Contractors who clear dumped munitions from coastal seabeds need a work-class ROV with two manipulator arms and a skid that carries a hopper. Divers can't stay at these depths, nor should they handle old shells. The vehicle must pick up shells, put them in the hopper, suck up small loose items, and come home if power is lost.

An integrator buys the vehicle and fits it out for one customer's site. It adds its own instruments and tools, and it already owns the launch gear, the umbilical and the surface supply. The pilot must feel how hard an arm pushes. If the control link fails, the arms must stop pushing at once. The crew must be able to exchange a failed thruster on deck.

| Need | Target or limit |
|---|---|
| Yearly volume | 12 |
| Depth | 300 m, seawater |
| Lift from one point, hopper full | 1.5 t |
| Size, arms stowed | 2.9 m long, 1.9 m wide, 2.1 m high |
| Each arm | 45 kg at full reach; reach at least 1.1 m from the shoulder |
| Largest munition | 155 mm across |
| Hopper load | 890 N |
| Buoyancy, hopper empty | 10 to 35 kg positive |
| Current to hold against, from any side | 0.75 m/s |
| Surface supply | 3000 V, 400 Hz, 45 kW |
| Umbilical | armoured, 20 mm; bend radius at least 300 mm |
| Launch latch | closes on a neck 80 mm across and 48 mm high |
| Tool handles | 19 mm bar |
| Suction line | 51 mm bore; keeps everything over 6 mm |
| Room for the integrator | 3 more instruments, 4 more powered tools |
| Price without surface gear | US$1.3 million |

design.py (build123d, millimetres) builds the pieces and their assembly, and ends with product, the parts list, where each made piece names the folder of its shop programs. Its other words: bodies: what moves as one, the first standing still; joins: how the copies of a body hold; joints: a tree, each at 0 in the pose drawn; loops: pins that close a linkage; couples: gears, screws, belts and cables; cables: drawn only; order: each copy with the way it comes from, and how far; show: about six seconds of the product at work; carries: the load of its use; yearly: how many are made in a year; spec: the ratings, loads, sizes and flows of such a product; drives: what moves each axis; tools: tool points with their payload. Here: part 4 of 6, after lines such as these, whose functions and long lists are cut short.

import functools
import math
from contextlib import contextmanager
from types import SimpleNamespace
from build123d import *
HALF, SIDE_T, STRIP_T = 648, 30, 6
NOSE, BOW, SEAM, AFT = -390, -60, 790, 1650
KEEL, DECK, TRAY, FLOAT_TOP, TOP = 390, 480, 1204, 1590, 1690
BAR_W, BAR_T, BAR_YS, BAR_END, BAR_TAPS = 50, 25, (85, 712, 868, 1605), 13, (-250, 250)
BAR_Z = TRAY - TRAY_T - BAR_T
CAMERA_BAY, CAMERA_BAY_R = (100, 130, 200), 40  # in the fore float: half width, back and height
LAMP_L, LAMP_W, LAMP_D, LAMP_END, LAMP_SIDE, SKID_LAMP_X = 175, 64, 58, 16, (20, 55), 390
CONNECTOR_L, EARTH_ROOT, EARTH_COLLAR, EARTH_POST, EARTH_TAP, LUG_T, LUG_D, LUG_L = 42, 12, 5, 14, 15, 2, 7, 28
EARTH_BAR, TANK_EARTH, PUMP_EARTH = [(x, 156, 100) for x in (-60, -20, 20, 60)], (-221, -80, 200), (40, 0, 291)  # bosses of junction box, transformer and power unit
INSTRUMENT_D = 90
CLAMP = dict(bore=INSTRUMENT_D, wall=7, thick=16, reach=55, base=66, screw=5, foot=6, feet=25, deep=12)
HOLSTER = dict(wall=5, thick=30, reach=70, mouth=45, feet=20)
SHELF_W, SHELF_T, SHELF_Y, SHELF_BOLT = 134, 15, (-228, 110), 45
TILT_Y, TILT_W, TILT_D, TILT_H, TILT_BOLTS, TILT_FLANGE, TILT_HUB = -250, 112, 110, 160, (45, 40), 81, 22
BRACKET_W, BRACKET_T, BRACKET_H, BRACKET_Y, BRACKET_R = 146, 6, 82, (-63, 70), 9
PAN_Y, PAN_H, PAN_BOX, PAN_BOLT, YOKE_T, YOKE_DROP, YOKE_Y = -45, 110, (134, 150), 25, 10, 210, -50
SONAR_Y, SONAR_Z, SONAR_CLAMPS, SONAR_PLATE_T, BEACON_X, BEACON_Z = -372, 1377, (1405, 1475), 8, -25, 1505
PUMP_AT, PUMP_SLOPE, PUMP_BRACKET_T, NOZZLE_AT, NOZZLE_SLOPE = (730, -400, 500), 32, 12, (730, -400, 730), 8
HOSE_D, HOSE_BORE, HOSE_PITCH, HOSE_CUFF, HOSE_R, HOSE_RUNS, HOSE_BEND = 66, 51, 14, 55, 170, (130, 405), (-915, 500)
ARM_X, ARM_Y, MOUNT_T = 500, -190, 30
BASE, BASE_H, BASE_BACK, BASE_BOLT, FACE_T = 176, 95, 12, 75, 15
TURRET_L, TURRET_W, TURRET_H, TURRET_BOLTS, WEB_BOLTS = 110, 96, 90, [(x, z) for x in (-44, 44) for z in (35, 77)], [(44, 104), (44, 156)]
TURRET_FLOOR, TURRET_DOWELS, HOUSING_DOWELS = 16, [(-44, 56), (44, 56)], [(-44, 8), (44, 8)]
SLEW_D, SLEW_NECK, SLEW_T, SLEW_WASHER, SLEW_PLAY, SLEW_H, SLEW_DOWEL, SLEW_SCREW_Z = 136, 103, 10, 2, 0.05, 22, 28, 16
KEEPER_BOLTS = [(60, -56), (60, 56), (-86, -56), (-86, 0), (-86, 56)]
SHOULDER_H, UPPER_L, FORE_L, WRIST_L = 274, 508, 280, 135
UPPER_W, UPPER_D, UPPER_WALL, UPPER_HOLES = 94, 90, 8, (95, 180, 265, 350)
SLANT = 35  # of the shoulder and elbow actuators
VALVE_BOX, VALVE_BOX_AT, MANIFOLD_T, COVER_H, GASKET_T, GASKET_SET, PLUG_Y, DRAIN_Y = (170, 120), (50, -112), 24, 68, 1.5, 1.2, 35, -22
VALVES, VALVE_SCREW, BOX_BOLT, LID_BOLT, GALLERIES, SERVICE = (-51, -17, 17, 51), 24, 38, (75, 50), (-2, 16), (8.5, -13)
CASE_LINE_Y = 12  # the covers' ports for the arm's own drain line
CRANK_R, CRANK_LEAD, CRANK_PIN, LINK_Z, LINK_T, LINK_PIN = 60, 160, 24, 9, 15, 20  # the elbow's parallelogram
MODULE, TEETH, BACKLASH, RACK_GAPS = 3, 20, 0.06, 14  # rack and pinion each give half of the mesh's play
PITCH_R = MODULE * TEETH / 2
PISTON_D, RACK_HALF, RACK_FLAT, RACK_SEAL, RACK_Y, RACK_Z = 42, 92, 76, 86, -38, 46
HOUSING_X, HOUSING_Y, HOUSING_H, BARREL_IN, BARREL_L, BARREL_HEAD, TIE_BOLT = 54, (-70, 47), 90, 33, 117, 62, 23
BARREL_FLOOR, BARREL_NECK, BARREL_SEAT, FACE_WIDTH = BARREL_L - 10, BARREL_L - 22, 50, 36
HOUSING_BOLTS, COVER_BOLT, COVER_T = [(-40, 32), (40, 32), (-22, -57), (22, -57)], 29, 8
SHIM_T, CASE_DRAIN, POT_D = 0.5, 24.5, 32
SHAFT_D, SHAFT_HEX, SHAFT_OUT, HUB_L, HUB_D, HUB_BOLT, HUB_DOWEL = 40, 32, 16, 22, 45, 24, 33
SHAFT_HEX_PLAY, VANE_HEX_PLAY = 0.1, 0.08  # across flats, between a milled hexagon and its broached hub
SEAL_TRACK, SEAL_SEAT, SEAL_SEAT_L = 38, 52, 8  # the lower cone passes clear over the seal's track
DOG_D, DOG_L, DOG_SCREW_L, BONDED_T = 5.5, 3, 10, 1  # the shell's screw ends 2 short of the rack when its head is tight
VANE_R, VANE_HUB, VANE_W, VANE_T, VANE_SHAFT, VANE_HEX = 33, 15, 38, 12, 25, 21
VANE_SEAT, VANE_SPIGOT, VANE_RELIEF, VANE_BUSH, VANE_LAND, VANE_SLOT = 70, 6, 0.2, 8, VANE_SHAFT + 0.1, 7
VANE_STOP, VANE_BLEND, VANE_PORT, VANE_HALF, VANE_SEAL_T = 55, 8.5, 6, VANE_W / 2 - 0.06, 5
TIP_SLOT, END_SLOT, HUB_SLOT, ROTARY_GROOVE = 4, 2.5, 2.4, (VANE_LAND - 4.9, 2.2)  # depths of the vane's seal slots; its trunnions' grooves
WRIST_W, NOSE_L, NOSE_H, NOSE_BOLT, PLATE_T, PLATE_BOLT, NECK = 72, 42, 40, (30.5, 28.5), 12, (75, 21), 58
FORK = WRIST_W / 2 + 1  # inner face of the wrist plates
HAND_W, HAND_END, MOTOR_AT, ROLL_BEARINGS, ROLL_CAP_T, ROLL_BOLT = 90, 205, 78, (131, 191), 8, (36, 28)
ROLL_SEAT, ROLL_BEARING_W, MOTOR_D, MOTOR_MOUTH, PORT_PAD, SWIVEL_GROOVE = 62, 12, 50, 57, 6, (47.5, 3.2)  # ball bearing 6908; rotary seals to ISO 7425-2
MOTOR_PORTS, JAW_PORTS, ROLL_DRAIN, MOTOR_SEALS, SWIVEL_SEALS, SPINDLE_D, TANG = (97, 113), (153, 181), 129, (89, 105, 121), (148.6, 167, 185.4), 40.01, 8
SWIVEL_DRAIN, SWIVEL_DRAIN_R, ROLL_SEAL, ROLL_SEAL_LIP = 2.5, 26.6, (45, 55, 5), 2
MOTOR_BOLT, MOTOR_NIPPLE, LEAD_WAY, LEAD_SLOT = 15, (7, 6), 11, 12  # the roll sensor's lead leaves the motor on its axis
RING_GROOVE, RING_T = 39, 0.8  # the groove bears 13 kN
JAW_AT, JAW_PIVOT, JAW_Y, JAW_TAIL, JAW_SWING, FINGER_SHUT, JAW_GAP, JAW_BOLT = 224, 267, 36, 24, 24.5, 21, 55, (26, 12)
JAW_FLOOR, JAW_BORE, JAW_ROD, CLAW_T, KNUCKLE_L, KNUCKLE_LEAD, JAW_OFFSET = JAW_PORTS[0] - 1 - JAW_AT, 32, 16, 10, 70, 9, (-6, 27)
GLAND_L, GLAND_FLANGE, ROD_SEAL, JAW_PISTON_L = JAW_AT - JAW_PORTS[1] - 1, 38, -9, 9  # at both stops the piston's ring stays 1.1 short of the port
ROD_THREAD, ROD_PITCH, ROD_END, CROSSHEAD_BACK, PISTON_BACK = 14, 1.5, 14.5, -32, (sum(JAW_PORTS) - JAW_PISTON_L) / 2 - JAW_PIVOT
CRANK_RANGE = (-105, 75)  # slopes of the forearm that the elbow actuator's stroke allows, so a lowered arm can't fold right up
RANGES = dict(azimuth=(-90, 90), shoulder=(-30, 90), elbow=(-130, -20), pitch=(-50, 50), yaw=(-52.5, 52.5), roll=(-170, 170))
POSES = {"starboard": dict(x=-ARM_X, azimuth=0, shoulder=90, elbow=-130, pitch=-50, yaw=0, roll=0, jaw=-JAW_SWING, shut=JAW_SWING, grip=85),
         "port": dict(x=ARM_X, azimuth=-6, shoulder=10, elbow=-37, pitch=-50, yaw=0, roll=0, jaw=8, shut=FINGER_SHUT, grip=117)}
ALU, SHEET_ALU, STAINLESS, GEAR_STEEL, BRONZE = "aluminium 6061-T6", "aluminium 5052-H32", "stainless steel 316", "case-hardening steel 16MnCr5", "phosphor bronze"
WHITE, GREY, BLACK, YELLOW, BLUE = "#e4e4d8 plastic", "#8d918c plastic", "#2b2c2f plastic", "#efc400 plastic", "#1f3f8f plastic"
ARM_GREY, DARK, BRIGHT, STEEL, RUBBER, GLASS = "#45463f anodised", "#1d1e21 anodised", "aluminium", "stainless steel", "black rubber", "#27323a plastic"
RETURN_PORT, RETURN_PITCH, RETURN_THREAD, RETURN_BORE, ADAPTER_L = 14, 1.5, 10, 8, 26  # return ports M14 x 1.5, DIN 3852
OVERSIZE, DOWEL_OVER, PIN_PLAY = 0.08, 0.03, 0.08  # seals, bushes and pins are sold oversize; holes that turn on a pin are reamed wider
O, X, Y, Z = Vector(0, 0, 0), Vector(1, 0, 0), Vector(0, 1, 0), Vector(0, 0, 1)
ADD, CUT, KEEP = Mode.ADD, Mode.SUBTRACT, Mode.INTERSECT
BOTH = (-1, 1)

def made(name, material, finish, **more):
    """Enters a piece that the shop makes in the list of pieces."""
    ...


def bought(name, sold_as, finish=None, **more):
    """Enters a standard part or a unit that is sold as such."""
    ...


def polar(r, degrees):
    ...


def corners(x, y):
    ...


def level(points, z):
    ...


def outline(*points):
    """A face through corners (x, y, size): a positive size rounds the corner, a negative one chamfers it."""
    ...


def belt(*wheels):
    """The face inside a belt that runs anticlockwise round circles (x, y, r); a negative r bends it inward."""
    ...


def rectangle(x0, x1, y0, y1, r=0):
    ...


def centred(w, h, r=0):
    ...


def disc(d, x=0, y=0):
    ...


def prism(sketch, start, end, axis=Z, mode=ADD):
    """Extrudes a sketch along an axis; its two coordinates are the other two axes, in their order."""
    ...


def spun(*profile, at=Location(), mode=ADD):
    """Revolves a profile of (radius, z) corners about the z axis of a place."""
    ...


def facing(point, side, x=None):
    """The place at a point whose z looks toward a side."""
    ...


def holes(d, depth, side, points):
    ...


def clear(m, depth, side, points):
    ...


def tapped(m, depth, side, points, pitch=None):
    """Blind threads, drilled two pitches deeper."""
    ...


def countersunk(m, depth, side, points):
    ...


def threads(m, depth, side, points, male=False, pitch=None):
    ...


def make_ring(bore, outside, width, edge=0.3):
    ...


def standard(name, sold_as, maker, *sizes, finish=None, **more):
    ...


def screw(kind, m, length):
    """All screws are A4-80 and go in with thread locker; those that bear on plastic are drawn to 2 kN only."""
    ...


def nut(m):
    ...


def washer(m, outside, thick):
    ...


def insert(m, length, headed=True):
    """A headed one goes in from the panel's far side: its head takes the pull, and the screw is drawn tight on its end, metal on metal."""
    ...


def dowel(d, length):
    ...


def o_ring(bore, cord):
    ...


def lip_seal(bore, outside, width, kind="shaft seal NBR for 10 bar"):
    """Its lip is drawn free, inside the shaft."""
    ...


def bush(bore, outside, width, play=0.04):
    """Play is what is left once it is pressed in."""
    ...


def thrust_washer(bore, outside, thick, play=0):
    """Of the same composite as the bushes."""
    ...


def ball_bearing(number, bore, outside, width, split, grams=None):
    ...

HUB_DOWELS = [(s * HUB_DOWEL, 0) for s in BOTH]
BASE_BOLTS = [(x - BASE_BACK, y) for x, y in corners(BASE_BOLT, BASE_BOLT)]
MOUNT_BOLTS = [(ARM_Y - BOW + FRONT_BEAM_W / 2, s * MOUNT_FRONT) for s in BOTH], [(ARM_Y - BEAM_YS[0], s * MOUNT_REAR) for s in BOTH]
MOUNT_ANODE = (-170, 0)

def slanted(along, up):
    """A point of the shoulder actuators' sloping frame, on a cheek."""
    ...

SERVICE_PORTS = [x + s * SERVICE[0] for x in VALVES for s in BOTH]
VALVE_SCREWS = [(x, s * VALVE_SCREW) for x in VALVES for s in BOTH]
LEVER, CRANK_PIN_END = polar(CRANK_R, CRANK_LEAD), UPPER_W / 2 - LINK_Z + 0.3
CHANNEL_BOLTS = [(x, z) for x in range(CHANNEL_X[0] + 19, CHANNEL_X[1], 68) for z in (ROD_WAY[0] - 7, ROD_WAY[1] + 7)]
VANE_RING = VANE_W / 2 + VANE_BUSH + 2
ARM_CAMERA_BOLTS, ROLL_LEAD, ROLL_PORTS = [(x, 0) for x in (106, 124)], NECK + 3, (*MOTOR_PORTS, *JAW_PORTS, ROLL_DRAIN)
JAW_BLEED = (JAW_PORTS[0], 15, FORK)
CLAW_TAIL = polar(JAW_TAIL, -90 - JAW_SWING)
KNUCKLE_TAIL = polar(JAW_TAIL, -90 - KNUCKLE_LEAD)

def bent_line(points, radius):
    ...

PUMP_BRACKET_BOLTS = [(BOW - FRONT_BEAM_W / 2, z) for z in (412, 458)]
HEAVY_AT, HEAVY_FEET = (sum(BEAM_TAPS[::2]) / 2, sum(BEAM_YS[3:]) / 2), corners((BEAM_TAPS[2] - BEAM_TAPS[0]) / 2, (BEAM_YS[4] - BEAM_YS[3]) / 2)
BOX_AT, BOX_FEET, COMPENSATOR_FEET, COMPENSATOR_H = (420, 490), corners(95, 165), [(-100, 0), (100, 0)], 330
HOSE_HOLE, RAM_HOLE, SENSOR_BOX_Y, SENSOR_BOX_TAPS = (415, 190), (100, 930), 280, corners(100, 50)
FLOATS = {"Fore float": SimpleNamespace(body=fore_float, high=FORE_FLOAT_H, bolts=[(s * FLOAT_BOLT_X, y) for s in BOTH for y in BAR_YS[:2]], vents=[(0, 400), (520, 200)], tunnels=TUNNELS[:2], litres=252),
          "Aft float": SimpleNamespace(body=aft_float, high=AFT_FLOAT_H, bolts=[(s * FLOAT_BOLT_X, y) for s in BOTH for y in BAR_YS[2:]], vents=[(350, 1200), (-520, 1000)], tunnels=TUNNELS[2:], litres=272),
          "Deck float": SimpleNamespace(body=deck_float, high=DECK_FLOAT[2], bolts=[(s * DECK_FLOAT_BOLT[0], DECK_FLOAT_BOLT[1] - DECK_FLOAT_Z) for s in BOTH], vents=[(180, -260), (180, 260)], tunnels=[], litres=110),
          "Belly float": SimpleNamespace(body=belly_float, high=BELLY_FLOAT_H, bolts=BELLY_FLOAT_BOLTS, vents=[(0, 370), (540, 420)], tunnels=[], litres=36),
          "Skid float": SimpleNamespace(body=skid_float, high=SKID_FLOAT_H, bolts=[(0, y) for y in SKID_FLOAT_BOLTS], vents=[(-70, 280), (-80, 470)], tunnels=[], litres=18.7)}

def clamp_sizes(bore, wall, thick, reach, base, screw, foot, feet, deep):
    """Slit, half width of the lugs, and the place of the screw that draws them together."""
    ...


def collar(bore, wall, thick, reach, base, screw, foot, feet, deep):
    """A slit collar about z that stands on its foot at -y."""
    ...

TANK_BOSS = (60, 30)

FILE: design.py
@bought("Transformer", "oil-filled subsea transformer and rectifier 3000 V 400 Hz to 600 V DC, 30 kW, with 63 A output fuses", "#5a5f66 paint", grams=100000,
        threads=threads(8, EARTH_TAP, -X, [TANK_EARTH]))  # core and windings 60 kg, tank 20, oil 20
def make_transformer():
    with BuildPart() as part:
        prism(centred(460, 400, 15), 0, 12)
        prism(centred(430, 300, 30), 12, 310)
        prism([rectangle(x - 4, x + 4, -165, 165) for x in range(-160, 161, 40)], 40, 280)
        prism(centred(456, 326, 40), 296, 322)
        prism([disc(28, x, 240) for x in (-140, -20)], -175, -140, Y)
        prism(disc(36, *TANK_BOSS), 322, 352)  # oil from its compensator, and on to the junction box
        prism(disc(26, *TANK_EARTH[1:]), TANK_EARTH[0], 0, X)
        holes(8, EARTH_TAP, -X, [TANK_EARTH])
        clear(10, 12, -Z, level(HEAVY_FEET, 0))
    return part.part


@bought("Power unit", "subsea hydraulic power unit 3000 V 15 kW, 207 bar 38 L/min, with relief valve and 25 micron filter", "#26282d paint", grams=85000, threads=threads(8, EARTH_TAP, Z, [PUMP_EARTH]))
def make_power_unit():
    with BuildPart() as part:
        spun((0, -345), (60, -345, 8), (60, -250), (90, -250), (90, -200), (135, -200, 10), (135, -160), (125, -160), (125, 160), (135, 160), (135, 200, 10), (60, 200), (60, 250, 8), (0, 250), at=Pos(0, 0, 160) * Rot(0, 90, 0))
        for s in BOTH:
            prism(belt((-120, 10, 8), (120, 10, 8), (0, 160, 80)), s * 210 - 10, s * 210 + 10, X)
            prism(Pos(s * 210, 0) * centred(50, 400, 10), 0, 12)
        prism(disc(70, -295, 0), 200, 320)
        prism([disc(22, x, 160) for x in (-325, -298, -271)], -85, 0, Y)
        prism(disc(30, 100, 0), 250, 305)
        prism(disc(26, *PUMP_EARTH[:2]), 250, PUMP_EARTH[2])
        holes(8, EARTH_TAP, Z, [PUMP_EARTH])
        clear(10, 12, -Z, level(HEAVY_FEET, 0))
    return part.part


BOX_GLANDS, PACK_PORTS = [(x, y) for y in (20, 100) for x in (-65, 0, 65)], range(-119, 120, 34)


def oil_box(high):
    prism(centred(230, 360, 12), 0, 10)
    prism(centred(220, 300, 20), 10, high)
    prism(centred(236, 310, 26), high - 20, high - 8)
    prism([disc(36, *p) for p in BOX_GLANDS], 0, high + 25)
    clear(10, 12, -Z, level(BOX_FEET, 0))


@bought("Valve pack", "oil-filled valve pack, 16 functions with pressure-reducing valves, 24 V, 207 bar", "#2d3035 paint", grams=28000)
def make_valve_pack():
    with BuildPart() as part:
        oil_box(170)
        prism([disc(16, y, z) for y in PACK_PORTS for z in (45, 85)], -128, 128, X)
    return part.part


@bought("Junction box", "oil-filled termination box with the power inlet socket for the umbilical, 3000 V, two fused circuits and a fibre splice tray", "#5a5f66 paint", grams=16000,
        threads=threads(8, EARTH_TAP, Y, EARTH_BAR))
def make_junction_box():
    with BuildPart() as part:
        oil_box(170)
        prism(belt(*[(x, z, 13) for x, _, z in (EARTH_BAR[0], EARTH_BAR[-1])]), 0, EARTH_BAR[0][1], Y)
        holes(8, EARTH_TAP, Y, EARTH_BAR)
    return part.part


SENSOR_GLANDS = [(x, z) for z in (-22, -50) for x in range(-100, 101, 40)]


@bought("Sensor box", "oil-filled junction box with 24 keyed connectors, 24 V 20 A", "#2d3035 paint", grams=5200, threads=threads(8, 20, Z, level(SENSOR_BOX_TAPS, 0)))
def make_sensor_box():
    with BuildPart() as part:
        prism(centred(250, 130, 12), -72, 0)
        prism([disc(18, *p) for p in SENSOR_GLANDS], -90, 90, Y)
        holes(8, 20, Z, level(SENSOR_BOX_TAPS, 0))
    return part.part


@bought("Compensator", "spring and diaphragm compensator 2.7 L, 0.5 bar, with level switch", "#c9ccd0 paint", grams=6000)
def make_compensator():
    with BuildPart() as part:
        prism(centred(230, 120, 20), 0, 10)
        spun((0, 10), (76, 10), (76, 210), (88, 210), (88, 236), (76, 236), (76, 300, 25), (12, 300), (12, COMPENSATOR_H), (0, COMPENSATOR_H))
        clear(10, 12, -Z, level(COMPENSATOR_FEET, 0))
    return part.part


# ================================================================ cameras, lamps and sensors (z is the way they look, but the lamps shine toward -y)
LAMP = "subsea LED floodlight 24 V 40 W"
LAMP_TAPS = [(-Z, [(s * LAMP_END, 0, 0) for s in BOTH])] + [(X * s, [(s * LAMP_W / 2, 0, z) for z in LAMP_SIDE]) for s in BOTH]
LAMP_WINDOW = rectangle(-26, 26, 72, LAMP_L - 8, 5)


@bought("Lamp", LAMP, "#c3c8d2 paint", grams=1250, threads=[t for side, points in LAMP_TAPS for t in threads(8, 13, side, points)])
def make_lamp():
    with BuildPart() as part:
        prism(centred(LAMP_W, LAMP_D, 6), 0, LAMP_L)
        prism(LAMP_WINDOW, -LAMP_D / 2, 4 - LAMP_D / 2, Y, CUT)
        prism(disc(16, 0, 36), 0, LAMP_D / 2 + 14, Y)
        for side, points in LAMP_TAPS:
            holes(8, 13, side, points)
    return part.part


@bought("Lamp window", LAMP, "#56584f plastic", grams=45)
def make_lamp_window():
    with BuildPart() as part:
        prism(LAMP_WINDOW, 0.5 - LAMP_D / 2, 4 - LAMP_D / 2, Y)
    return part.part


@bought("Lamp guard", LAMP, "#1b1c20 paint", grams=15)
def make_lamp_guard():
    with BuildPart() as part:
        prism(rectangle(-29, 29, 67, LAMP_L - 3, 5), -LAMP_D / 2 - 1.5, -LAMP_D / 2, Y)
        prism([rectangle(-23, 23, z, z + 28, 2) for z in range(75, 140, 31)], -LAMP_D, 0, Y, CUT)
    return part.part


CAMERAS = {"Wide camera": ("subsea wide-angle colour camera 24 V 4 W", 255, 128, 2600), "Zoom camera": ("subsea 36x zoom colour camera 24 V 8 W", 280, 128, 3100),
           "Small camera": ("subsea wide-angle colour camera, compact, 24 V 4 W", 190, 80, 1600)}  # length, across the hood, grams


def make_camera(length, hood):
    r, port = INSTRUMENT_D / 2, hood / 2 - 8
    with BuildPart() as part:
        spun((0, -28), (10, -28, -1), (10, 0), (r, 0, 4), (r, length - 52), (hood / 2, length - 36), (hood / 2, length, 2), (port + 3, length), (port, length - 10), (port, length - 18), (0, length - 18))
    return part.part


def make_camera_port(length, hood):
    with BuildPart() as part:
        spun((0, length - 18), (hood / 2 - 8.2, length - 18), (hood / 2 - 8.2, length - 12), (hood / 5, length - 5, hood / 2), (0, length - 5))
    return part.part


for camera_name, (sold, camera_l, camera_hood, camera_grams) in CAMERAS.items():
    standard(camera_name, sold, make_camera, camera_l, camera_hood, finish="#1c1f2a paint" if camera_hood > INSTRUMENT_D else STEEL, grams=camera_grams)
    standard(camera_name + " port", sold, make_camera_port, camera_l, camera_hood, finish=GLASS, material="glass")

SONAR, BEACON = "scanning sonar 675 kHz, 24 V 12 W", "acoustic positioning beacon 24 V 5 W"


@bought("Sonar", SONAR, "#1c1f26 paint", grams=2000)
def make_sonar():
    r = INSTRUMENT_D / 2
    with BuildPart() as part:
        spun((0, -26), (10, -26, -1), (10, 0), (r, 0, 4), (r, 125), (r + 4, 130), (r + 4, 160, -1), (0, 160))
    return part.part


@bought("Sonar boot", SONAR, "#2447c8 plastic", grams=380)
def make_sonar_boot():
    with BuildPart() as part:
        spun((0, 160), (47, 160), (46, 215, 16), (0, 215))
    return part.part


@bought("Beacon", BEACON, "#24242e paint", grams=2600)
def make_beacon():
    r = INSTRUMENT_D / 2
    with BuildPart() as part:
        spun((0, -24), (10, -24, -1), (10, 0), (r, 0, 4), (r, 200), (r - 4, 205), (r - 4, 285, 3), (0, 285))
    return part.part


@bought("Beacon neck", BEACON, STEEL, grams=400)
def make_beacon_neck():
    with BuildPart() as part:
        spun((0, 285), (32, 285), (32, 318, -2), (0, 318))
    return part.part


@bought("Beacon transducer", BEACON, "#24242e plastic", grams=150)
def make_beacon_transducer():
    with BuildPart() as part:
        spun((0, 318), (27, 318), (25, 365, 10), (0, 365))
    return part.part


@bought("Laser", "subsea line laser 24 V 20 mW", BLACK, grams=110)
def make_laser():
    with BuildPart() as part:
        spun((0, -14), (6, -14), (6, 0), (12.5, 0, -1), (12.5, 110, -1), (8, 110), (8, 107), (0, 107))
    return part.part


TILT, PAN = "self-compensated worm-gear rotator, servo motor 24 V 30 W, 30 Nm, with position feedback", "self-compensated worm-gear pan rotator, servo motor 24 V 30 W, 30 Nm, with position feedback"
TILT_FILL_SCREWS = [(s * 20, -TILT_D / 2, 52) for s in BOTH]
TILT_TAPS = [(X * s, [(s * TILT_FLANGE, 0, t * TILT_HUB) for t in BOTH]) for s in BOTH]


@bought("Tilt unit", TILT, "#1b1c20 paint", grams=4600, threads=threads(8, 18, -Z, level(corners(*TILT_BOLTS), 0)) + threads(5, 6, -Y, TILT_FILL_SCREWS))
def make_tilt_unit():
    with BuildPart() as part:
        prism(belt((4 - TILT_D / 2, 4, 4), (TILT_D / 2 - 4, 4, 4), (0, TILT_H, TILT_D / 2)), -TILT_W / 2, TILT_W / 2, X)
        holes(30.1, TILT_W, X, [(TILT_W / 2, 0, TILT_H)])
        holes(8, 18, -Z, level(corners(*TILT_BOLTS), 0))
        holes(5, 6, -Y, TILT_FILL_SCREWS)
    return part.part


@bought("Tilt unit shaft", TILT, "#34363b paint", grams=900, threads=[t for side, points in TILT_TAPS for t in threads(8, 18, side, points)])
def make_tilt_unit_shaft():
    with BuildPart() as part:
        prism(disc(30), -TILT_FLANGE, TILT_FLANGE, X)
        prism(disc(70), TILT_W / 2 + 0.1, TILT_FLANGE, X)
        prism(disc(70), -TILT_FLANGE, -TILT_W / 2 - 0.1, X)
        for side, points in TILT_TAPS:
            holes(8, 18, side, points)
    return part.part


@bought("Pan unit", PAN, "#1b1c20 paint", grams=2400, threads=threads(6, 14, -Z, level(corners(PAN_BOLT, PAN_BOLT), 0)))
def make_pan_unit():
    with BuildPart() as part:
        spun((0, 0), (50, 0, -1), (50, PAN_H, -1), (20.05, PAN_H), (20.05, 90), (28, 90), (28, 70), (0, 70))
        holes(6, 14, -Z, level(corners(PAN_BOLT, PAN_BOLT), 0))
    return part.part


@bought("Pan unit flange", PAN, "#1b1c20 paint", grams=700)
def make_pan_unit_flange():
    with BuildPart() as part:
        spun((0, 70.1), (27.9, 70.1), (27.9, 89.9), (20, 89.9), (20, PAN_H + 1), (0, PAN_H + 1))
        prism(centred(TILT_W + 2, TILT_D, 8), PAN_H + 1, PAN_H + 13)
        countersunk(8, 12, -Z, level(corners(*TILT_BOLTS), PAN_H + 1))
    return part.part


PAN_BOX_BOLTS = [(s * 52, s * 60) for s in BOTH]
SONAR_BOLTS = [(-50, z) for z in (38, 68)]


@made("Camera shelf", ALU, BRIGHT)
def make_camera_shelf():
    with BuildPart() as part:
        prism(rectangle(-SHELF_W / 2, SHELF_W / 2, *SHELF_Y, 6), -SHELF_T, 0)
        clear(10, SHELF_T, Z, [(s * SHELF_BOLT, BAR_YS[0], 0) for s in BOTH])
        clear(8, SHELF_T, Z, [(x, TILT_Y + y, 0) for x, y in corners(*TILT_BOLTS) if y > 0])
        countersunk(6, SHELF_T, Z, [(x, PAN_Y + y, 0) for x, y in corners(PAN_BOLT, PAN_BOLT) + PAN_BOX_BOLTS])
        holes(10, SHELF_T, Z, [(0, BAR_YS[0] - 10, 0)])
        holes(20, SHELF_T, Z, [(0, PAN_Y, 0)])
    return part.part


@made("Pan box", "PP", "#9a9c98 plastic")
def make_pan_box():
    with BuildPart() as part:
        prism(centred(*PAN_BOX, 4), -PAN_H, 0)
        prism(disc(102), -PAN_H, 0, mode=CUT)
        tapped(6, 18, Z, level(PAN_BOX_BOLTS, 0))
    return part.part


@made("Tilt bracket", SHEET_ALU, BRIGHT)
def make_tilt_bracket():
    w, t, h, r = BRACKET_W / 2, BRACKET_T, BRACKET_H, BRACKET_R
    with BuildPart() as part:
        prism(outline((-w, h), (-w, 0, r + t), (w, 0, r + t), (w, h), (w - t, h), (w - t, t, r), (t - w, t, r), (t - w, h)), *BRACKET_Y, Y)
        clear(8, t, -Z, level(corners(*TILT_BOLTS), 0))
        clear(6, t, -X, [(-w, y, z) for y, z in SONAR_BOLTS])
    return part.part


@made("Sonar plate", SHEET_ALU, "#55585e anodised")
def make_sonar_plate():
    low, y = BAR_Z + 20, TILT_Y + SONAR_BOLTS[0][0]
    with BuildPart() as part:
        prism(outline((y - 13, low, 5), (y + 12, low, 5), (y + 12, 1275, 30), (SONAR_Y + 36, 1385, 30), (SONAR_Y + 36, 1490, 6), (SONAR_Y - 36, 1490, 6), (SONAR_Y - 36, 1385, 20), (y - 13, 1250, 40)), 0, SONAR_PLATE_T)
        clear(6, SONAR_PLATE_T, -Z, [(SONAR_Y + s * CLAMP["feet"], z, 0) for z in SONAR_CLAMPS for s in BOTH])
        holes(6, SONAR_PLATE_T, -Z, [(TILT_Y + y, BAR_Z + z, 0) for y, z in SONAR_BOLTS])
    return part.part


@made("Instrument clamp", ALU, BRIGHT)
def make_instrument_clamp():
    return collar(**CLAMP)


WIDE_CLAMPS, UPPER_LAMP, LOWER_LAMP, ZOOM_AT = (58, 100), (-60, -50), (-62, -100), (YOKE_Y, -165)
HUB_SCREWS = [(0, s * TILT_HUB) for s in BOTH]
YOKE_SCREWS = [(YOKE_Y + s * 14, -YOKE_DROP - 8) for s in BOTH]


@made("Camera plate", SHEET_ALU, "#3a3c42 anodised")
def make_camera_plate():
    with BuildPart() as part:
        prism(belt((0, 0, 38), (106, -30, 8), (106, 30, 8)), 0, YOKE_T)
        clear(8, YOKE_T, -Z, level(HUB_SCREWS, 0))
        clear(6, YOKE_T, -Z, [(y, s * CLAMP["feet"], 0) for y in WIDE_CLAMPS for s in BOTH])
    return part.part


@made("Lamp plate", SHEET_ALU, BRIGHT)
def make_lamp_plate():
    y, z = UPPER_LAMP
    with BuildPart() as part:
        prism(belt((0, 0, 36), (y, z + LAMP_SIDE[1], 16), (y, z + LAMP_SIDE[0], 16)), 0, YOKE_T)
        clear(8, YOKE_T, -Z, level(HUB_SCREWS + [(y, z + at) for at in LAMP_SIDE], 0))
    return part.part


@made("Yoke plate", SHEET_ALU, BRIGHT)
def make_yoke_plate():
    y, z = LOWER_LAMP
    with BuildPart() as part:
        prism(belt((0, 0, 35), (y, z + LAMP_SIDE[1], 13), (YOKE_Y - 17, -YOKE_DROP - 10, 8), (YOKE_Y + 17, -YOKE_DROP - 10, 8)), 0, YOKE_T)
        clear(8, YOKE_T, -Z, level(HUB_SCREWS + [(y, z + at) for at in LAMP_SIDE], 0))
        clear(6, YOKE_T, -Z, level(YOKE_SCREWS + [(ZOOM_AT[0], ZOOM_AT[1] + s * CLAMP["feet"]) for s in BOTH], 0))
    return part.part


LASER_BOLTS, LASER_X = [(s * 46, s * 15) for s in BOTH], 22


@made("Yoke bar", ALU, "#2a2b2e anodised")
def make_yoke_bar():
    with BuildPart() as part:
        prism(centred(2 * TILT_FLANGE, 50), -16, 0)
        countersunk(6, 16, -Z, [(s * CLAMP["feet"], 0, -16) for s in BOTH])
        countersunk(6, 16, Z, level(LASER_BOLTS, 0))
        for s in BOTH:
            tapped(6, 13, X * s, [(s * TILT_FLANGE, y - YOKE_Y, -8) for y, _ in YOKE_SCREWS])
    return part.part


@made("Laser block", "acetal (POM)", BLACK)
def make_laser_block():
    with BuildPart() as part:
        prism(centred(112, 46, 5), -48, 0)
        holes(25.1, 46, -Y, [(s * LASER_X, -23, -25) for s in BOTH])
        holes(4, 12, -Z, [(s * LASER_X, 0, -48) for s in BOTH])
        tapped(6, 17, Z, level(LASER_BOLTS, 0))
    return part.part


# ================================================================ suction gear, on the port bow
def sloped(at, slope):
    """A place whose z points ahead and down, with x to port."""
    return facing(at, Vector(0, *polar(-1, slope)), X)


PUMP_PLACE, NOZZLE_PLACE = sloped(PUMP_AT, PUMP_SLOPE), sloped(NOZZLE_AT, -NOZZLE_SLOPE)
PUMP_PAD = PUMP_AT[0] - HALF - PUMP_BRACKET_T
PUMP_BOLTS = [(-PUMP_PAD, y, z) for y, z in corners(22, 25)]
HOLSTER_BOLTS = [(-HOLSTER["reach"], s * HOLSTER["feet"], 0) for s in BOTH]
PUMP_SPIGOT, NOZZLE_ENDS, SOCKET = 175, (-140, 125), 45
HANDLE_AT, HANDLE_L, HANDLE_D, HANDLE_STEM, HANDLE_LEAN = 60, 190, 19, 60, 30  # it leans outboard, where the port fingers take its forward end from above
PUMP_OUTLET = facing((0, -44, -8), Vector(0, *polar(-1, 90 - PUMP_SLOPE)), X)  # it points aft


def on_bracket(place, points):
    return [(p.Y, p.Z) for p in ((place * Pos(*q)).position for q in points)]


@made("Pump bracket", SHEET_ALU, "#2d2f33 anodised")
def make_pump_bracket():
    with BuildPart() as part:
        prism(outline((BOW - 2, 394, 4), (BOW - 2, 476, 4), (-250, 476, 30), (-345, 570, 40), (-375, 768, 12), (-425, 768, 12), (-455, 500, 20), (-400, 424, 20), (-130, 424, 30), (-105, 394, 10)), 0, PUMP_BRACKET_T)
        clear(10, PUMP_BRACKET_T, -Z, level(PUMP_BRACKET_BOLTS, 0))
        countersunk(8, PUMP_BRACKET_T, -Z, level(on_bracket(PUMP_PLACE, PUMP_BOLTS), 0))
        countersunk(6, PUMP_BRACKET_T, -Z, level(on_bracket(NOZZLE_PLACE, HOLSTER_BOLTS), 0))
    return part.part


@bought("Suction pump", "hydraulically driven suction and jetting pump, 51 mm ports", "#33363d paint", grams=9000, threads=threads(8, 16, -X, PUMP_BOLTS))
def make_suction_pump():
    with BuildPart() as part:
        spun((0, -170), (40, -170, 6), (40, -90), (48, -90), (48, -40), (66, -40, 10), (66, 40, 10), (50, 40), (50, 75), (36, 115), (36, PUMP_SPIGOT - SOCKET), (HOSE_BORE / 2, PUMP_SPIGOT - SOCKET), (HOSE_BORE / 2, PUMP_SPIGOT, -2), (21, PUMP_SPIGOT), (21, 20), (0, 20))
        prism(centred(64, 70, 6), -PUMP_PAD, -40, X)
        spun((0, 0), (HOSE_BORE / 2, 0), (HOSE_BORE / 2, 110, -2), (0, 110), at=PUMP_OUTLET)
        holes(8, 16, -X, PUMP_BOLTS)
    return part.part


@made("Nozzle", ALU, "#3a3c42 anodised")
def make_nozzle():
    with BuildPart() as part:
        prism(disc(HOSE_BORE) - disc(HOSE_BORE - 6), *NOZZLE_ENDS)
    return part.part


@made("Handle stem", ALU, "#3a3c42 anodised")
def make_handle_stem():
    with BuildPart() as part:
        prism(centred(20, 10), 0, HANDLE_STEM)
    return part.part


@made("Handle bar", ALU, "#3a3c42 anodised")
def make_handle_bar():  # T-handle of 19 for the jaws
    with BuildPart() as part:
        prism(disc(HANDLE_D), -HANDLE_L / 2, HANDLE_L / 2)
    return part.part


@made("Holster", "acetal (POM)", BLACK)
def make_holster():
    """An open clip: the arm pulls the nozzle out with about 180 N, and presses it back in."""
    r, reach, mouth = HOSE_BORE / 2 + 0.05, HOLSTER["reach"], HOLSTER["mouth"] / 2
    half, lip = [(27, 3 - reach, 3), (27, 17 - reach, 3), (22, 31 - reach, -10)], math.sqrt(r * r - mouth * mouth)
    with BuildPart() as part:
        prism(belt(*half, (0, 0, r + HOLSTER["wall"]), *[(-x, y, size) for x, y, size in half[::-1]]), -HOLSTER["thick"] / 2, HOLSTER["thick"] / 2)
        prism([disc(2 * r), outline((-mouth, lip), (mouth, lip), (mouth + 10, lip + 25), (-mouth - 10, lip + 25))], -HOLSTER["thick"], HOLSTER["thick"], mode=CUT)
        tapped(6, 15, -Y, [(s * HOLSTER["feet"], -reach, 0) for s in BOTH])
    return part.part


HOSE_ENDS = PUMP_PLACE * Pos(0, 0, PUMP_SPIGOT - SOCKET), NOZZLE_PLACE * Pos(0, 0, NOZZLE_ENDS[1] - SOCKET)


@bought("Suction hose", "corrugated PVC suction hose 51 mm, with moulded cuffs", "#a3aaa6 plastic", material="TPE", grams=1400)
def make_suction_hose():
    first, last = (end * Pos(0, 0, SOCKET + run) for end, run in zip(HOSE_ENDS, HOSE_RUNS))
    way = [HOSE_ENDS[0].position, first.position, (PUMP_AT[0], *HOSE_BEND), last.position, HOSE_ENDS[1].position]
    path = bent_line(way, HOSE_R)
    count = 2 * round((path.length - 2 * HOSE_CUFF) / HOSE_PITCH)
    ribs = [(HOSE_CUFF + k * (path.length - 2 * HOSE_CUFF) / count, 4 * (k % 2)) for k in range(count + 1)]
    with BuildPart() as part:
        add(Solid.make_loft([Wire.make_circle(HOSE_D / 2 - deep, Plane(path @ (at / path.length), x_dir=X, z_dir=path % (at / path.length)))
                             for at, deep in [(0, 0), *ribs, (path.length, 0)]], ruled=True))
        sweep(HOSE_ENDS[0] * disc(HOSE_BORE), path, mode=CUT)
    return part.part


standard("Hose clamp", "worm-drive hose clamp 60 to 70", make_ring, HOSE_D, HOSE_D + 1.4, 12, 0, finish=STEEL, material=STAINLESS, flexible=True)


# ================================================================ placing: every copy, in the order of assembly
PLACES, BODIES, STEPS, JOINS = {}, {"frame": []}, [[]], []
JOINTS, COUPLES, LOOPS, DRIVES, TOOLS, CABLES = [], [], [], [], [], []


def listed(vector):
    return [round(v, 5) for v in vector]


def join(a, b, how):
    JOINS.extend([a, other, how] for other in (b if isinstance(b, list) else [b]))


class Link:
    """A frame on one body, in which pieces are placed."""

    def __init__(self, place=Location(), body="frame"):
        self.place, self.body = place, body

    def at(self, place=Location(), body=None):
        return Link(self.place * place, body or self.body)

    def point(self, *p):
        return listed((self.place * Pos(Vector(*p))).position)

    def way(self, v):
        return listed((self.place * Pos(v)).position - self.place.position)

    def copy(self, name, place=Location()):
        PLACES.setdefault(name, []).append(self.place * place)
        BODIES.setdefault(self.body, []).append(f"{name}-{len(PLACES[name])}")
        return BODIES[self.body][-1]

    def step(self, copies, side=None, travel=150, path=None, **more):
        move = {"path": [self.way(v) for v in path]} if path else {"from": self.way(side), "travel": travel} if side else {}
        STEPS[-1].append({"put": copies, **move, **more})
        return copies

    def put(self, name, place=Location(), side=None, travel=150, **more):
        return self.step([self.copy(name, place)], side, travel, **more)[0]

    def each(self, name, places, side=None, travel=150):
        return self.step([self.copy(name, place) for place in places], side, travel)

    def screws(self, kind, m, length, side, points, travel=None, path=None):
        return self.step([self.copy(screw(kind, m, length), facing(p, side)) for p in points], side, travel or length + 5, path)

    def inserts(self, panel_copy, m, length, side, points, headed=True):
        join(panel_copy, self.each(insert(m, length, headed), [facing(p, side) for p in points], side, length + 5), "press")

    def elbows(self, side, points, toward):
        """Gives the spouts, each as a frame whose z is the way the hose leaves."""
        self.each("Oil elbow", [facing(p, side, toward) for p in points], side, 12)
        self.each("Banjo bolt", [facing(p, side, toward) for p in points], side, 24)
        return [self.at(facing(Vector(p) + side * 9 + toward * 13, toward)) for p in points]

    def adapter(self, side, point):
        self.put("Return adapter", facing(point, side), side, 15)
        return self.at(facing(Vector(point) + side * ADAPTER_L, side))

    def connectors(self, name, side, points):
        self.each(name, [facing(p, side) for p in points], side, 15)
        return [self.at(facing(Vector(p) + side * CONNECTOR_L, side)) for p in points]

    def earth_studs(self, side, points, toward):
        """Gives the lugs' mouths, each as a frame whose z is the way the strap leaves."""
        for name, height in (("Earth stud", 0), ("Earth lug", EARTH_COLLAR), (nut(8), EARTH_COLLAR + LUG_T)):
            self.each(name, [facing(Vector(p) + side * height, side, toward) for p in points], side, 20)
        return [self.at(facing(Vector(p) + side * (EARTH_COLLAR + LUG_D / 2 - 0.5) + toward * LUG_L, toward)) for p in points]

    def bearing(self, rings, place, inner, side, travel=150):
        """Both rings go in together; the inner one turns with another link."""
        return self.step([self.copy(rings[0], place), self.at(body=inner.body).copy(rings[1], place)], side, travel)

    @contextmanager
    def group(self, name, side=None, travel=300, path=None):
        STEPS.append([])
        yield
        steps = STEPS.pop()
        STEPS[-1].append({"group": name, "steps": steps})
        self.step(["@" + name], side, travel, path)

    def joint(self, kind, on, axis=Z, span=None, **more):
        JOINTS.append({"name": self.body, "type": kind, "on": on.body, "moves": self.body, "at": self.point(O), "axis": self.way(axis), **({"range": listed(span)} if span else {}), **more})
        return self

    def pinned(self, other, *at):
        LOOPS.append({"between": [self.body, other.body], "at": self.point(*at), "axis": self.way(Z)})

    def driven(self, by, rated, peak, speed, **more):
        DRIVES.append({"joint": self.body, "by": by, "rated": rated, "peak": peak, "speed": speed, **more})

    def via(self, *p, way=None):
        return [self.body, self.point(*p)] + ([self.way(way)] if way else [])


def rack_actuator(a, out, hex_x, sense, off_middle, speed, spouts=X):
    """Builds an actuator in frame a for the link out; sense says whether its z is the joint's axis or the opposite. Gives both ports and the drain."""
    local = (a.place.inverse() * Pos(Vector(out.way(hex_x)) + a.place.position)).position
    turn, tooth = math.degrees(math.atan2(local.Y, local.X)), 360 / TEETH
    shift = PITCH_R * math.radians(turn - tooth * round((turn - sense * off_middle) / tooth))
    stroke = BARREL_IN + BARREL_FLOOR - RACK_HALF
    shaft = a.at(Rot(0, 0, turn), out.body)
    rack = a.at(facing((shift, RACK_Y, RACK_Z), X, -Z), out.body + " rack").joint("slide", a, Z, (-stroke - shift, stroke - shift))
    rings = "Taper bearing cup", "Taper bearing cone"
    housing = a.put("Actuator housing")
    join(housing, a.each(dowel(10, 24), [Pos(*p, -13) for p in HOUSING_DOWELS], -Z, 20), "press")
    low = a.bearing(rings, Pos(0, 0, 8), shaft, Z)
    a.put("Rack shell", facing((0, RACK_Y, RACK_Z), X, -Z), X)
    key = a.at(facing((0, HOUSING_Y[0], RACK_Z), -Y))
    key.put("Bonded seal", side=Z, travel=15)
    key.put("Dog screw", Pos(0, 0, BONDED_T), Z, 15)
    with rack.group(rack.body, Z, 250):
        piston = rack.put("Rack piston")
        for s in BOTH:
            rack.put("Piston seal", Pos(0, 0, s * RACK_SEAL), Z * s, 30)
    pinion = shaft.put("Pinion shaft", side=Z)  # a tube through the empty seal seat backs the lower cone's inner ring
    high = a.bearing(rings, facing((0, 0, 84), -Z), shaft, Z)
    join(housing, low[0], "press")
    join(housing, high[0], "glue")  # medium-strength retaining compound: it sets under the preload, and keeps the cup from creeping in the aluminium
    join(pinion, [low[1], high[1]], "press")
    join(housing, a.put(lip_seal(SEAL_TRACK, SEAL_SEAT, 7), Pos(0, 0, 0.5), -Z), "press")
    barrels, ports = [], []
    for s in BOTH:
        end = a.at(facing((s * BARREL_IN, RACK_Y, RACK_Z), X * s, Y))
        with end.group(f"{out.body} barrel {s}", Z):
            barrels.append(end.put("Barrel"))
            end.put(o_ring(BARREL_SEAT - 3, 2), Pos(0, 0, 11), -Z, 30)
        end.screws("Cap screw", 8, 110, Z, level(corners(TIE_BOLT, TIE_BOLT), BARREL_L))
        ports += end.elbows(Z, [(0, 0, BARREL_L)], spouts)
    top = a.at(Pos(0, 0, HOUSING_H))
    top.put("Bearing shim", Pos(0, 0, -6), Z, 30)
    with top.group(f"{out.body} cover", Z):
        top.put("Actuator cover")
        top.put(o_ring(65, 2), Pos(0, 0, -2.6), -Z, 30)
    top.screws("Cap screw", 6, 18, Z, level(corners(COVER_BOLT, COVER_BOLT), COVER_T))
    join(pinion, top.bearing(("Potentiometer case", "Potentiometer shaft"), Pos(0, 0, COVER_T), shaft, Z, 40)[1], "glue")  # retaining compound
    COUPLES.append({"follows": rack.body, "drive": out.body, "ratio": sense * PITCH_R * math.pi / 180, "between": [piston, pinion]})
    out.driven([barrels[0], piston], 730, 815, speed)  # 207 bar on a 42 piston at 30 radius is 860 Nm, less friction
    return ports + top.elbows(Z, [(0, CASE_DRAIN, COVER_T)], X)


def hub_on(link):
    """A drive hub inside a link's wall."""
    hub = link.put("Drive hub", path=[Z * 12, X * -120])
    join(hub, link.each(dowel(12, 20), [Pos(*p, 0.5) for p in HUB_DOWELS], -Z, 30), "press")
    link.screws("Sunk screw", 8, 20, -Z, level(corners(HUB_BOLT, HUB_BOLT), 0))


def slewing_bearing(base, turret):
    """The turret's hub, held down on the base between two thrust washers."""
    ring, hub = thrust_washer(SLEW_NECK + 1, SLEW_D, SLEW_WASHER), turret.at(Rot(0, 0, 90))
    base.put(ring, Pos(0, 0, BASE_H), Z, 60)
    with hub.group(f"{turret.body} hub", Z, 60):
        join(hub.put("Slew hub"), hub.each(dowel(12, 30), [Pos(s * SLEW_DOWEL, 0, SLEW_H - 15) for s in BOTH], Z, 30), "press")
    hub.screws("Set screw", 8, 20, -Y, [(0, -(SHAFT_HEX - SHAFT_HEX_PLAY) / 2 - 20, SLEW_SCREW_Z)], 40)
    base.put(ring, Pos(0, 0, BASE_H + SLEW_WASHER + SLEW_T), Z, 60)
    base.put("Slew keeper", Pos(0, 0, BASE_H), Z, 60)
    base.screws("Sunk screw", 10, 40, Z, level(KEEPER_BOLTS, BASE_H + SLEW_H))


def hub_screw(link):
    link.put(washer(10, 44, 4), Pos(0, 0, HUB_L), Z, 10)
    link.screws("Cap screw", 10, 20, Z, [(0, 0, HUB_L + 4)])


def pivot_cap(link, z):
    side = Z * math.copysign(1, z)
    link.put("Pivot cap", facing((0, 0, z), side), side, 30)
    link.screws("Cap screw", 8, 20, side, [Z * z + side * 5])


def vane_actuator(a, housing, out, speed):
    """Fills the chamber about z of frame a; the shaft turns with the link out."""
    floor, half = VANE_W / 2, WRIST_W / 2
    join(housing, a.put(bush(VANE_SHAFT, 28, VANE_BUSH), Pos(0, 0, -floor - VANE_BUSH), Z, 70), "press")
    with out.group(out.body + " vane", Z, 100):
        shaft = out.put("Vane shaft")
        out.put("Vane seal", facing((0, -VANE_SEAL_T / 2, 0), Y, X), X, 30)
        out.put("Hub seal", facing((HUB_SLOT - VANE_HUB, 0, 0), -X, Z), -X, 10)
        for s in BOTH:
            out.put("Trunnion seal", Pos(0, 0, s * VANE_RING - 0.8), Z * s, 30)
    case, rotor = a.bearing(("Angle sensor", "Angle sensor rotor"), Pos(0, 0, 0.2 - half), out, -Z, 40)
    join(housing, case, "press")
    join(shaft, rotor, "press")
    with a.group(out.body + " cover", Z, 60):
        cover = a.put("Vane cover", Pos(0, 0, floor))
        join(cover, a.put(bush(VANE_SHAFT, 28, VANE_BUSH), Pos(0, 0, floor), -Z, 40), "press")
        a.put(o_ring(VANE_SEAT - 3, 2), Pos(0, 0, floor + 2.8), -Z, 20)
    a.screws("Sunk screw", 10, 30, Z, level(corners(*NOSE_BOLT), half))
    for s in BOTH:  # the wrist plates run on these, and keep the vane's ends off floor and cover
        a.put(thrust_washer(VANE_SHAFT, 54, 1, 0.03), facing((0, 0, s * half), Z * s), Z * s, 30)
    out.driven([housing, shaft], 290, 315, speed)  # 207 bar on a vane 38 wide, from radius 15 to 33, is 340 Nm, less friction
    return [a.elbows(Y * s, [(VANE_PORT, s * NOSE_H, 0)], -X)[0] for s in BOTH]


def wrist_plate(link, s):
    plate = link.at(facing((0, 0, s * FORK), Z * s, X))
    plate.put("Wrist plate", side=Z, travel=30)
    return plate


def yoke(link, fit_next):
    """Two plates on a vane shaft, which carry the next link between them."""
    plates = [wrist_plate(link, -1)]
    fit_next()
    plates.append(wrist_plate(link, 1))
    for plate in plates:
        plate.screws("Sunk screw", 8, 25, Z, [(PLATE_BOLT[0], s * PLATE_BOLT[1], PLATE_T) for s in BOTH])
        pivot_cap(plate, PLATE_T)


def jaws(name, roll, piston, swing, shut):
    """Intermeshing claws on the starboard arm, parallel fingers on the port arm."""
    for s, hand in ((1, "left"), (-1, "right")):
        side = roll.at(Rot(90 - 90 * s, 0, 0) * Pos(JAW_PIVOT, JAW_Y, 0))
        span = (-shut - swing, JAW_SWING - swing)
        pivots = [(0, 0)]
        if name == "starboard":
            lever = side.at(Rot(0, 0, swing + JAW_SWING), f"{name} {hand} claw").joint("hinge", roll, Z, span)
            tail = CLAW_TAIL
            with side.group(lever.body, Y, 100):
                hub = lever.put("Claw hub")
                plates = [lever.put("Claw", Pos(0, 0, 6.5), Z, 40), lever.put("Claw", Pos(0, 0, -27), -Z, 40)]
                join(hub, plates, "press")
                join(lever.put(dowel(10, 40), Pos(*tail, -25), Z, 60), plates, "press")
        else:
            angle, tail = swing + KNUCKLE_LEAD, KNUCKLE_TAIL
            pivots.append(JAW_OFFSET)
            lever = side.at(Rot(0, 0, angle), f"{name} {hand} knuckle").joint("hinge", roll, Z, span)
            link = side.at(Pos(*JAW_OFFSET) * Rot(0, 0, angle), f"{name} {hand} finger link").joint("hinge", roll, Z, span)
            finger = side.at(Pos(*polar(KNUCKLE_L, angle)), f"{name} {hand} finger").joint("hinge", lever, Z, (-span[1], -span[0]))
            finger.pinned(link, *JAW_OFFSET)
            with side.group(finger.body, Y, 100):
                finger.put("Finger")
                for body, plate, pins in ((lever, "Knuckle", [(KNUCKLE_L, 0), tail]), (link, "Finger link", [(KNUCKLE_L, 0)])):
                    plates = [body.put(plate, Pos(0, 0, 17), Z, 30), body.put(plate, Pos(0, 0, -17 - CLAW_T), -Z, 30)]
                    for pin in body.each(dowel(10, 50), [Pos(*p, -25) for p in pins], Z, 70):
                        join(pin, plates, "press")
        LOOPS.append({"type": "slot", "between": [piston.body, lever.body], "at": lever.point(*tail), "axis": lever.way(Z), "along": side.way(Y)})
        yield from side.each(dowel(12, 70), [Pos(*p, -35) for p in pivots], Z, 90)

def arm(name, x, jaw, shut, grip, **pose):
    span = {k: (lo - pose[k], hi - pose[k]) for k, (lo, hi) in RANGES.items()}
    off = {k: -sum(span[k]) / 2 for k in span}
    fold = pose["elbow"]
    base = Link(Pos(x, ARM_Y, DECK + MOUNT_T) * Rot(0, 0, -90))
    turret = base.at(Pos(0, 0, BASE_H + 1) * Rot(0, 0, pose["azimuth"]), f"{name} azimuth").joint("hinge", base, Z, span["azimuth"])
    side = turret.at(Rot(90, 0, 0))
    pivot = side.at(Pos(0, SHOULDER_H, 0))
    upper = pivot.at(Rot(0, 0, pose["shoulder"]), f"{name} shoulder").joint("hinge", turret, Z, span["shoulder"], after={f"{name} elbow": CRANK_RANGE[0] - RANGES["shoulder"][0] - fold})
    fore = upper.at(Pos(UPPER_L, 0, 0) * Rot(0, 0, fold), f"{name} elbow").joint("hinge", upper, Z, span["elbow"], after={upper.body: 60 - pose["shoulder"]})
    slope = pose["shoulder"] + fold
    crank = pivot.at(Rot(0, 0, slope + CRANK_LEAD), f"{name} elbow crank").joint("hinge", turret, Z, [a - slope for a in CRANK_RANGE])
    off["elbow"] = slope - sum(CRANK_RANGE) / 2
    rod = crank.at(Pos(CRANK_R, 0, 0) * Rot(0, 0, -fold - CRANK_LEAD), f"{name} elbow rod").joint("hinge", crank, Z, [-a for a in span["elbow"][::-1]])
    rod.pinned(fore, UPPER_L, 0, LINK_Z + LINK_T / 2)
    nose = fore.at(Pos(FORE_L, 0, 0))
    wrist = nose.at(Rot(0, 0, pose["pitch"]), f"{name} wrist pitch").joint("hinge", fore, Z, span["pitch"])
    block = wrist.at(Pos(WRIST_L, 0, 0) * Rot(-90, 0, 0))
    hand = block.at(Rot(0, 0, pose["yaw"]), f"{name} wrist yaw").joint("hinge", wrist, Z, span["yaw"])
    roll = hand.at(Rot(pose["roll"], 0, 0), f"{name} wrist roll").joint("hinge", hand, X, span["roll"])
    push, *stroke = (polar(JAW_TAIL, a)[1] for a in (jaw, -shut, JAW_SWING))
    piston = roll.at(Pos(JAW_PIVOT + push, 0, 0), f"{name} jaw").joint("slide", roll, X, [end - push for end in stroke])
    along = lambda at: Pos(at, 0, 0) * Rot(0, 90, 0)

    azimuth = base.at(facing((0, 0, BASE_H - FACE_T), -Z, Y))
    ports = {}
    base.put("Arm base")
    with base.group(f"{name} azimuth actuator", -Z, 200):
        ports["azimuth"] = rack_actuator(azimuth, turret, Y, -1, off["azimuth"], 80, -X)
    base.screws("Sunk screw", 10, 30, Z, [(y, x, BASE_H) for x, y in HOUSING_BOLTS])
    base.put("Arm mount", side=-Z)
    base.screws("Sunk screw", 12, 50, -Z, level(BASE_BOLTS, -MOUNT_T))
    anode(base, (*MOUNT_ANODE, 0), Z)

    def cheek_with_actuator(s, out, speed, key):
        face = side.at(Pos(0, 0, s * TURRET_W / 2))
        actuator = face.at(facing((0, SHOULDER_H, s * FACE_T), Z * s, Vector(*polar(-s, -SLANT))))
        with face.group(f"{out.body} cheek", Z * s, 60):
            face.put("Right cheek" if s > 0 else "Left cheek")
            with face.group(f"{out.body} actuator", Z * s, 100):
                ports[key] = rack_actuator(actuator, out, X, s, off[key], speed)
            actuator.screws("Sunk screw", 10, 30, -Z, level(HOUSING_BOLTS, -FACE_T))
        face.screws("Sunk screw", 10, 30, Z * s, level(TURRET_BOLTS + WEB_BOLTS, s * FACE_T))
        box = face.at(facing((*slanted(*VALVE_BOX_AT), s * FACE_T), Z * s, Vector(*polar(s, -SLANT))))
        (length, width), middle, seat = VALVE_BOX, MANIFOLD_T / 2, MANIFOLD_T + GASKET_SET
        front, rear = ([(t * length / 2, y, middle) for y in GALLERIES] for t in (s, -s))
        fitted = SimpleNamespace(actuator=actuator, box=box)
        with box.group(f"{out.body} valves", Z, 60):
            box.put("Manifold")
            stations = [Pos(x, 0, MANIFOLD_T) for x in VALVES]
            box.each("Servo valve", stations[:3] if s > 0 else stations, Z, 100)
            if s > 0:
                box.put("Supply valve", stations[3], Z, 100)
                box.put("Oil plug", facing((SERVICE_PORTS[7], -width / 2, middle), -Y), -Y, 12)
            else:
                box.put("Return plug", facing(rear[1], X), X, 15)
            returns = [box.adapter(X * s, front[1])] + ([box.adapter(-X, rear[1])] if s > 0 else [])
            box.put("Oil plug", facing(rear[0], X * -s), X * -s, 12)
            box.screws("Cap screw", 4, 25, Z, level(VALVE_SCREWS, MANIFOLD_T + 20))
            fitted.service = box.elbows(-Y, [(x, -width / 2, middle) for x in (SERVICE_PORTS[:7] if s > 0 else SERVICE_PORTS)], Z)
            fitted.front = box.elbows(X * s, front[:1], Z) + returns[:1]
            fitted.feeds = [fitted.service[6], returns[1]] if s > 0 else None  # pressure and return
        box.each("Bonded seal", [Pos(0, t * BOX_BOLT, MANIFOLD_T) for t in BOTH], Z, 60)
        box.screws("Cap screw", 8, 40, Z, [(0, t * BOX_BOLT, MANIFOLD_T + BONDED_T) for t in BOTH])
        box.put("Valve gasket", Pos(0, 0, MANIFOLD_T), Z, 50)
        box.put("Valve cover", Pos(0, 0, seat), Z, 60)
        box.screws("Cap screw", 6, 80, Z, level(corners(*LID_BOLT), seat + COVER_H))
        fitted.plugs = [box.connectors("Arm connector", X * t, [(t * length / 2, PLUG_Y, seat + COVER_H / 2)])[0] for t in (s, -s)]
        fitted.drains = [box.elbows(X * t, [(t * length / 2, DRAIN_Y, seat + COVER_H / 2)], Z)[0] for t in (s, -s)]
        fitted.case_line = [box.elbows(X * t, [(t * length / 2, CASE_LINE_Y, seat + COVER_H / 2)], Z)[0] for t in ((1, -1) if s > 0 else (-1,))]
        if s < 0:  # the drain line is bled at its far end
            box.put("Oil plug", facing((length / 2, CASE_LINE_Y, seat + COVER_H / 2), X), X, 12)
        return fitted

    slewing_bearing(base, turret)
    with turret.group(f"{name} turret", Z, 60):
        block_copy = turret.put("Turret")
        for s in BOTH:
            join(block_copy, turret.each(dowel(10, 24), [facing((at, s * (TURRET_W / 2 - 12), z), Y * s) for at, z in TURRET_DOWELS], Y * s, 30), "press")
    turret.screws("Cap screw", 10, 35, Z, level(corners(HUB_BOLT, HUB_BOLT), SLEW_H + TURRET_FLOOR), 100)
    turret.put("Turret web", side=X)

    def fit_hand():
        with hand.group(f"{name} hand", X):
            hand.put("Roll housing")
            hand.put("Bleed screw", Pos(*JAW_BLEED), Z, 10)
            with hand.group(f"{name} roll motor", X, 150):
                case, shaft = hand.step([hand.copy("Roll motor case", along(MOTOR_AT)), roll.copy("Roll motor shaft", along(MOTOR_AT))])
                hand.each(o_ring(47, 2), [along(x) for x in MOTOR_SEALS], X, 60)
            hand.screws("Cap screw", 5, 20, -X, [(NECK + 10, 0, s * MOTOR_BOLT) for s in BOTH])
            with hand.group(f"{name} spindle", X):
                spindle = roll.put("Roll spindle", along(JAW_AT))
                with hand.group(f"{name} roll cap", -X, 100):
                    join(hand.put("Roll cap", along(HAND_END)), hand.put(lip_seal(*ROLL_SEAL), along(HAND_END + ROLL_CAP_T - ROLL_SEAL_LIP - ROLL_SEAL[2]), -X, 20), "press")
                    hand.put(o_ring(65, 1.5), along(HAND_END + 0.55), -X, 20)
                rings = ball_bearing(6908, 40, ROLL_SEAT, ROLL_BEARING_W, 46.4, 110)  # they bear 8 kN at rest; the stalled yaw asks 3.6
                front = hand.bearing(rings, along(ROLL_BEARINGS[1]), roll, -X, 100)
                with hand.group(f"{name} swivel", -X, 100):
                    hand.put("Swivel sleeve", along(ROLL_BEARINGS[0] + ROLL_BEARING_W))
                    hand.each("Swivel seal", [along(x - 1.15) for x in SWIVEL_SEALS], X, 50)
                    hand.each(o_ring(ROLL_SEAT - 3, 2), [along(x) for x in SWIVEL_SEALS], X, 50)
                rear = hand.bearing(rings, along(ROLL_BEARINGS[0]), roll, -X, 100)
                roll.put("Retaining ring", along(ROLL_BEARINGS[0] - RING_T), -X, 20)
            join(spindle, [front[1], rear[1]], "press")
            hand.screws("Cap screw", 5, 12, X, [(HAND_END + ROLL_CAP_T - 5.2, y, z) for y, z in corners(*ROLL_BOLT)])
            ports["hand"] = hand.elbows(-Z, [(x, 0, -FORK - PORT_PAD) for x in ROLL_PORTS], Y)
            with roll.group(f"{name} jaw piston", X, 100):
                ram = piston.put("Jaw piston", along(PISTON_BACK))
                piston.put(o_ring(JAW_BORE - 3, 2), along(PISTON_BACK + JAW_PISTON_L / 2), -X, 20)
            with roll.group(f"{name} jaw gland", X, 100):
                roll.put("Jaw gland", along(JAW_AT))
                roll.put(o_ring(JAW_BORE - 3, 2), along(JAW_AT + 8 - GLAND_L), -X, 20)
                roll.put(lip_seal(JAW_ROD, JAW_ROD + 6, 4, "rod seal, U-cup for 250 bar"), along(JAW_AT + ROD_SEAL - 1.5), X, 20)
            body = roll.put("Claw body" if name == "starboard" else "Finger body", Pos(JAW_AT, 0, 0), X, 80)
            roll.screws("Cap screw", 6, 14, X, [(JAW_AT + 5.5, y, z) for y, z in corners(*JAW_BOLT)])
            piston.put("Crosshead", side=X, travel=60)  # drawn to 30 Nm with the rod right out, and a spanner on its flats between the cheeks
            join(body, list(jaws(name, roll, piston, jaw, shut)), "press")
            if name == "port":
                hand.put("Arm camera", Pos(0, 0, FORK), Z, 50)
                hand.screws("Cap screw", 5, 12, Z, level(ARM_CAMERA_BOLTS, FORK + 6))
            roll.driven([case, shaft], 20, 24, 200)  # the swivel's seals take 5 Nm of the motor's 29
            piston.driven([spindle, ram], 11500, 12300, 20)  # 207 bar on the rod side of a 32 bore: 900 N at the claws' tips, which open 220

    def fit_block():
        with wrist.group(f"{name} wrist", X):
            ports["yaw"] = vane_actuator(block, block.put("Wrist block"), hand, 115)
            yoke(hand, fit_hand)

    shoulder_side = cheek_with_actuator(-1, upper, 65, "shoulder")
    hub = upper.at(Pos(0, 0, -UPPER_W / 2))
    lever = crank.at(facing((0, 0, UPPER_W / 2), -Z, X))
    with upper.group(f"{name} links", path=[Z * 30, X * 60]):
        tube = upper.put("Upper arm")
        hub_on(hub)
        join(tube, upper.put(bush(HUB_D, HUB_D + 5, UPPER_WALL, PIN_PLAY), Pos(0, 0, UPPER_W / 2 - UPPER_WALL), Z, 30), "press")
        upper.put("Rod channel", side=X, travel=480)
        upper.screws("Sunk screw", 6, 20, Y, [(at, UPPER_D / 2, z) for at, z in CHANNEL_BOLTS])
        with upper.group(f"{name} crank and rod", path=[Z * -9, Y * 150]):
            eyes = rod.put("Elbow rod", Pos(0, 0, LINK_Z))
            join(eyes, [rod.put(bush(pin, pin + 3, LINK_T, PIN_PLAY), Pos(at, 0, LINK_Z), Z, 30) for pin, at in ((CRANK_PIN, 0), (LINK_PIN, UPPER_L))], "press")
            lever.put("Elbow crank", side=-Z, travel=40)
            lever.put(washer(8, 30, 2), Pos(CRANK_R, 0, CRANK_PIN_END), Z, 10)
            lever.screws("Cap screw", 8, 14, Z, [(CRANK_R, 0, CRANK_PIN_END + 2)])
        with fore.group(f"{name} lower arm", X):
            forearm = fore.put("Forearm")
            for s in BOTH:
                join(forearm, fore.put("Elbow bush", facing((0, 0, s * WRIST_W / 2), Z * s), Z * s, 30), "press")
            ports["pitch"] = vane_actuator(nose, forearm, wrist, 100)
            yoke(wrist, fit_block)
        elbow = upper.at(Pos(UPPER_L, 0, 0))
        elbow.put("Elbow pin", side=Z)
        for s in BOTH:
            pivot_cap(elbow, s * UPPER_W / 2)
        join(forearm, fore.put(dowel(LINK_PIN, 70), Pos(*LEVER, -35), Z, 100), "press")
    hub_screw(hub)
    elbow_side = cheek_with_actuator(1, crank, 50, "elbow")
    DRIVES[-1].update({"joint": fore.body, "with": upper.body})  # the crank keeps the forearm's slope while the shoulder moves
    lever.screws("Set screw", 8, 12, -Y, [(0, -(SHAFT_HEX - SHAFT_HEX_PLAY) / 2 - 12, 15)])
    TOOLS.append({"on": BODIES[roll.body][[n.partition("-")[0][-4:] for n in BODIES[roll.body]].index("body")], "at": roll.point(JAW_PIVOT + grip, 0, 0), "payload_kg": 45})
    return SimpleNamespace(base=base, azimuth=azimuth, side=side, upper=upper, fore=fore, nose=nose, block=block, hand=hand, ports=ports, boxes=(shoulder_side, elbow_side))


def mount_arm(name):
    with frame.group(f"{name} arm", Z, 300):
        built = arm(name, **POSES[name])
    built.base.screws("Cap screw", 12, 55, Z, level(MOUNT_BOLTS[0], 0))
    built.base.screws("Cap screw", 10, 70, Z, level(MOUNT_BOLTS[1], 0))
    return built


def anode(link, point, side, length=20):
    link.put("Anode", facing(point, side), side, 30)
    link.screws("Cap screw", 10, length, side, [Vector(point) + side * 6])


def clamp_screw(ring, sizes):
    _, lug, at = clamp_sizes(**sizes)
    ring.screws("Cap screw", sizes["screw"], 5 * round(2 * lug / 5), X, [(lug, at, 0)])


def clamped(link, name, places, side=Z, travel=300):
    """Slides the parts of a round instrument into its clamps, and draws these shut."""
    parts = link.step([link.copy(part) for part in name], side, travel)
    for ring, copy in places:
        clamp_screw(ring, CLAMP)
        join(copy, parts[0], "clamp")
    return link


def lamp(link, side, travel=60):
    link.step([link.copy(part) for part in ("Lamp", "Lamp window", "Lamp guard")], side, travel)
    return link


def float_in(link, name, side, travel=None, path=None):
    with link.group(f"{name} {len(PLACES.get(name, [])) + 1}", side, travel, path):
        shell, sizes = link.put(name), FLOATS[name]
        if name == "Fore float":
            link.put("Bay core", path=[Y * (CAMERA_BAY[1] + 10), Z * -(sizes.high + 10)])
        link.put(name + " core", side=-Z, travel=sizes.high + 10)
        lid = link.put(name + " lid", side=-Z, travel=20)
        liners = link.each(name + " liner", [Pos(*p) for p in sizes.bolts], Z, sizes.high + 10)
        join(shell, [lid, *liners], "weld")
        join(lid, liners, "weld")
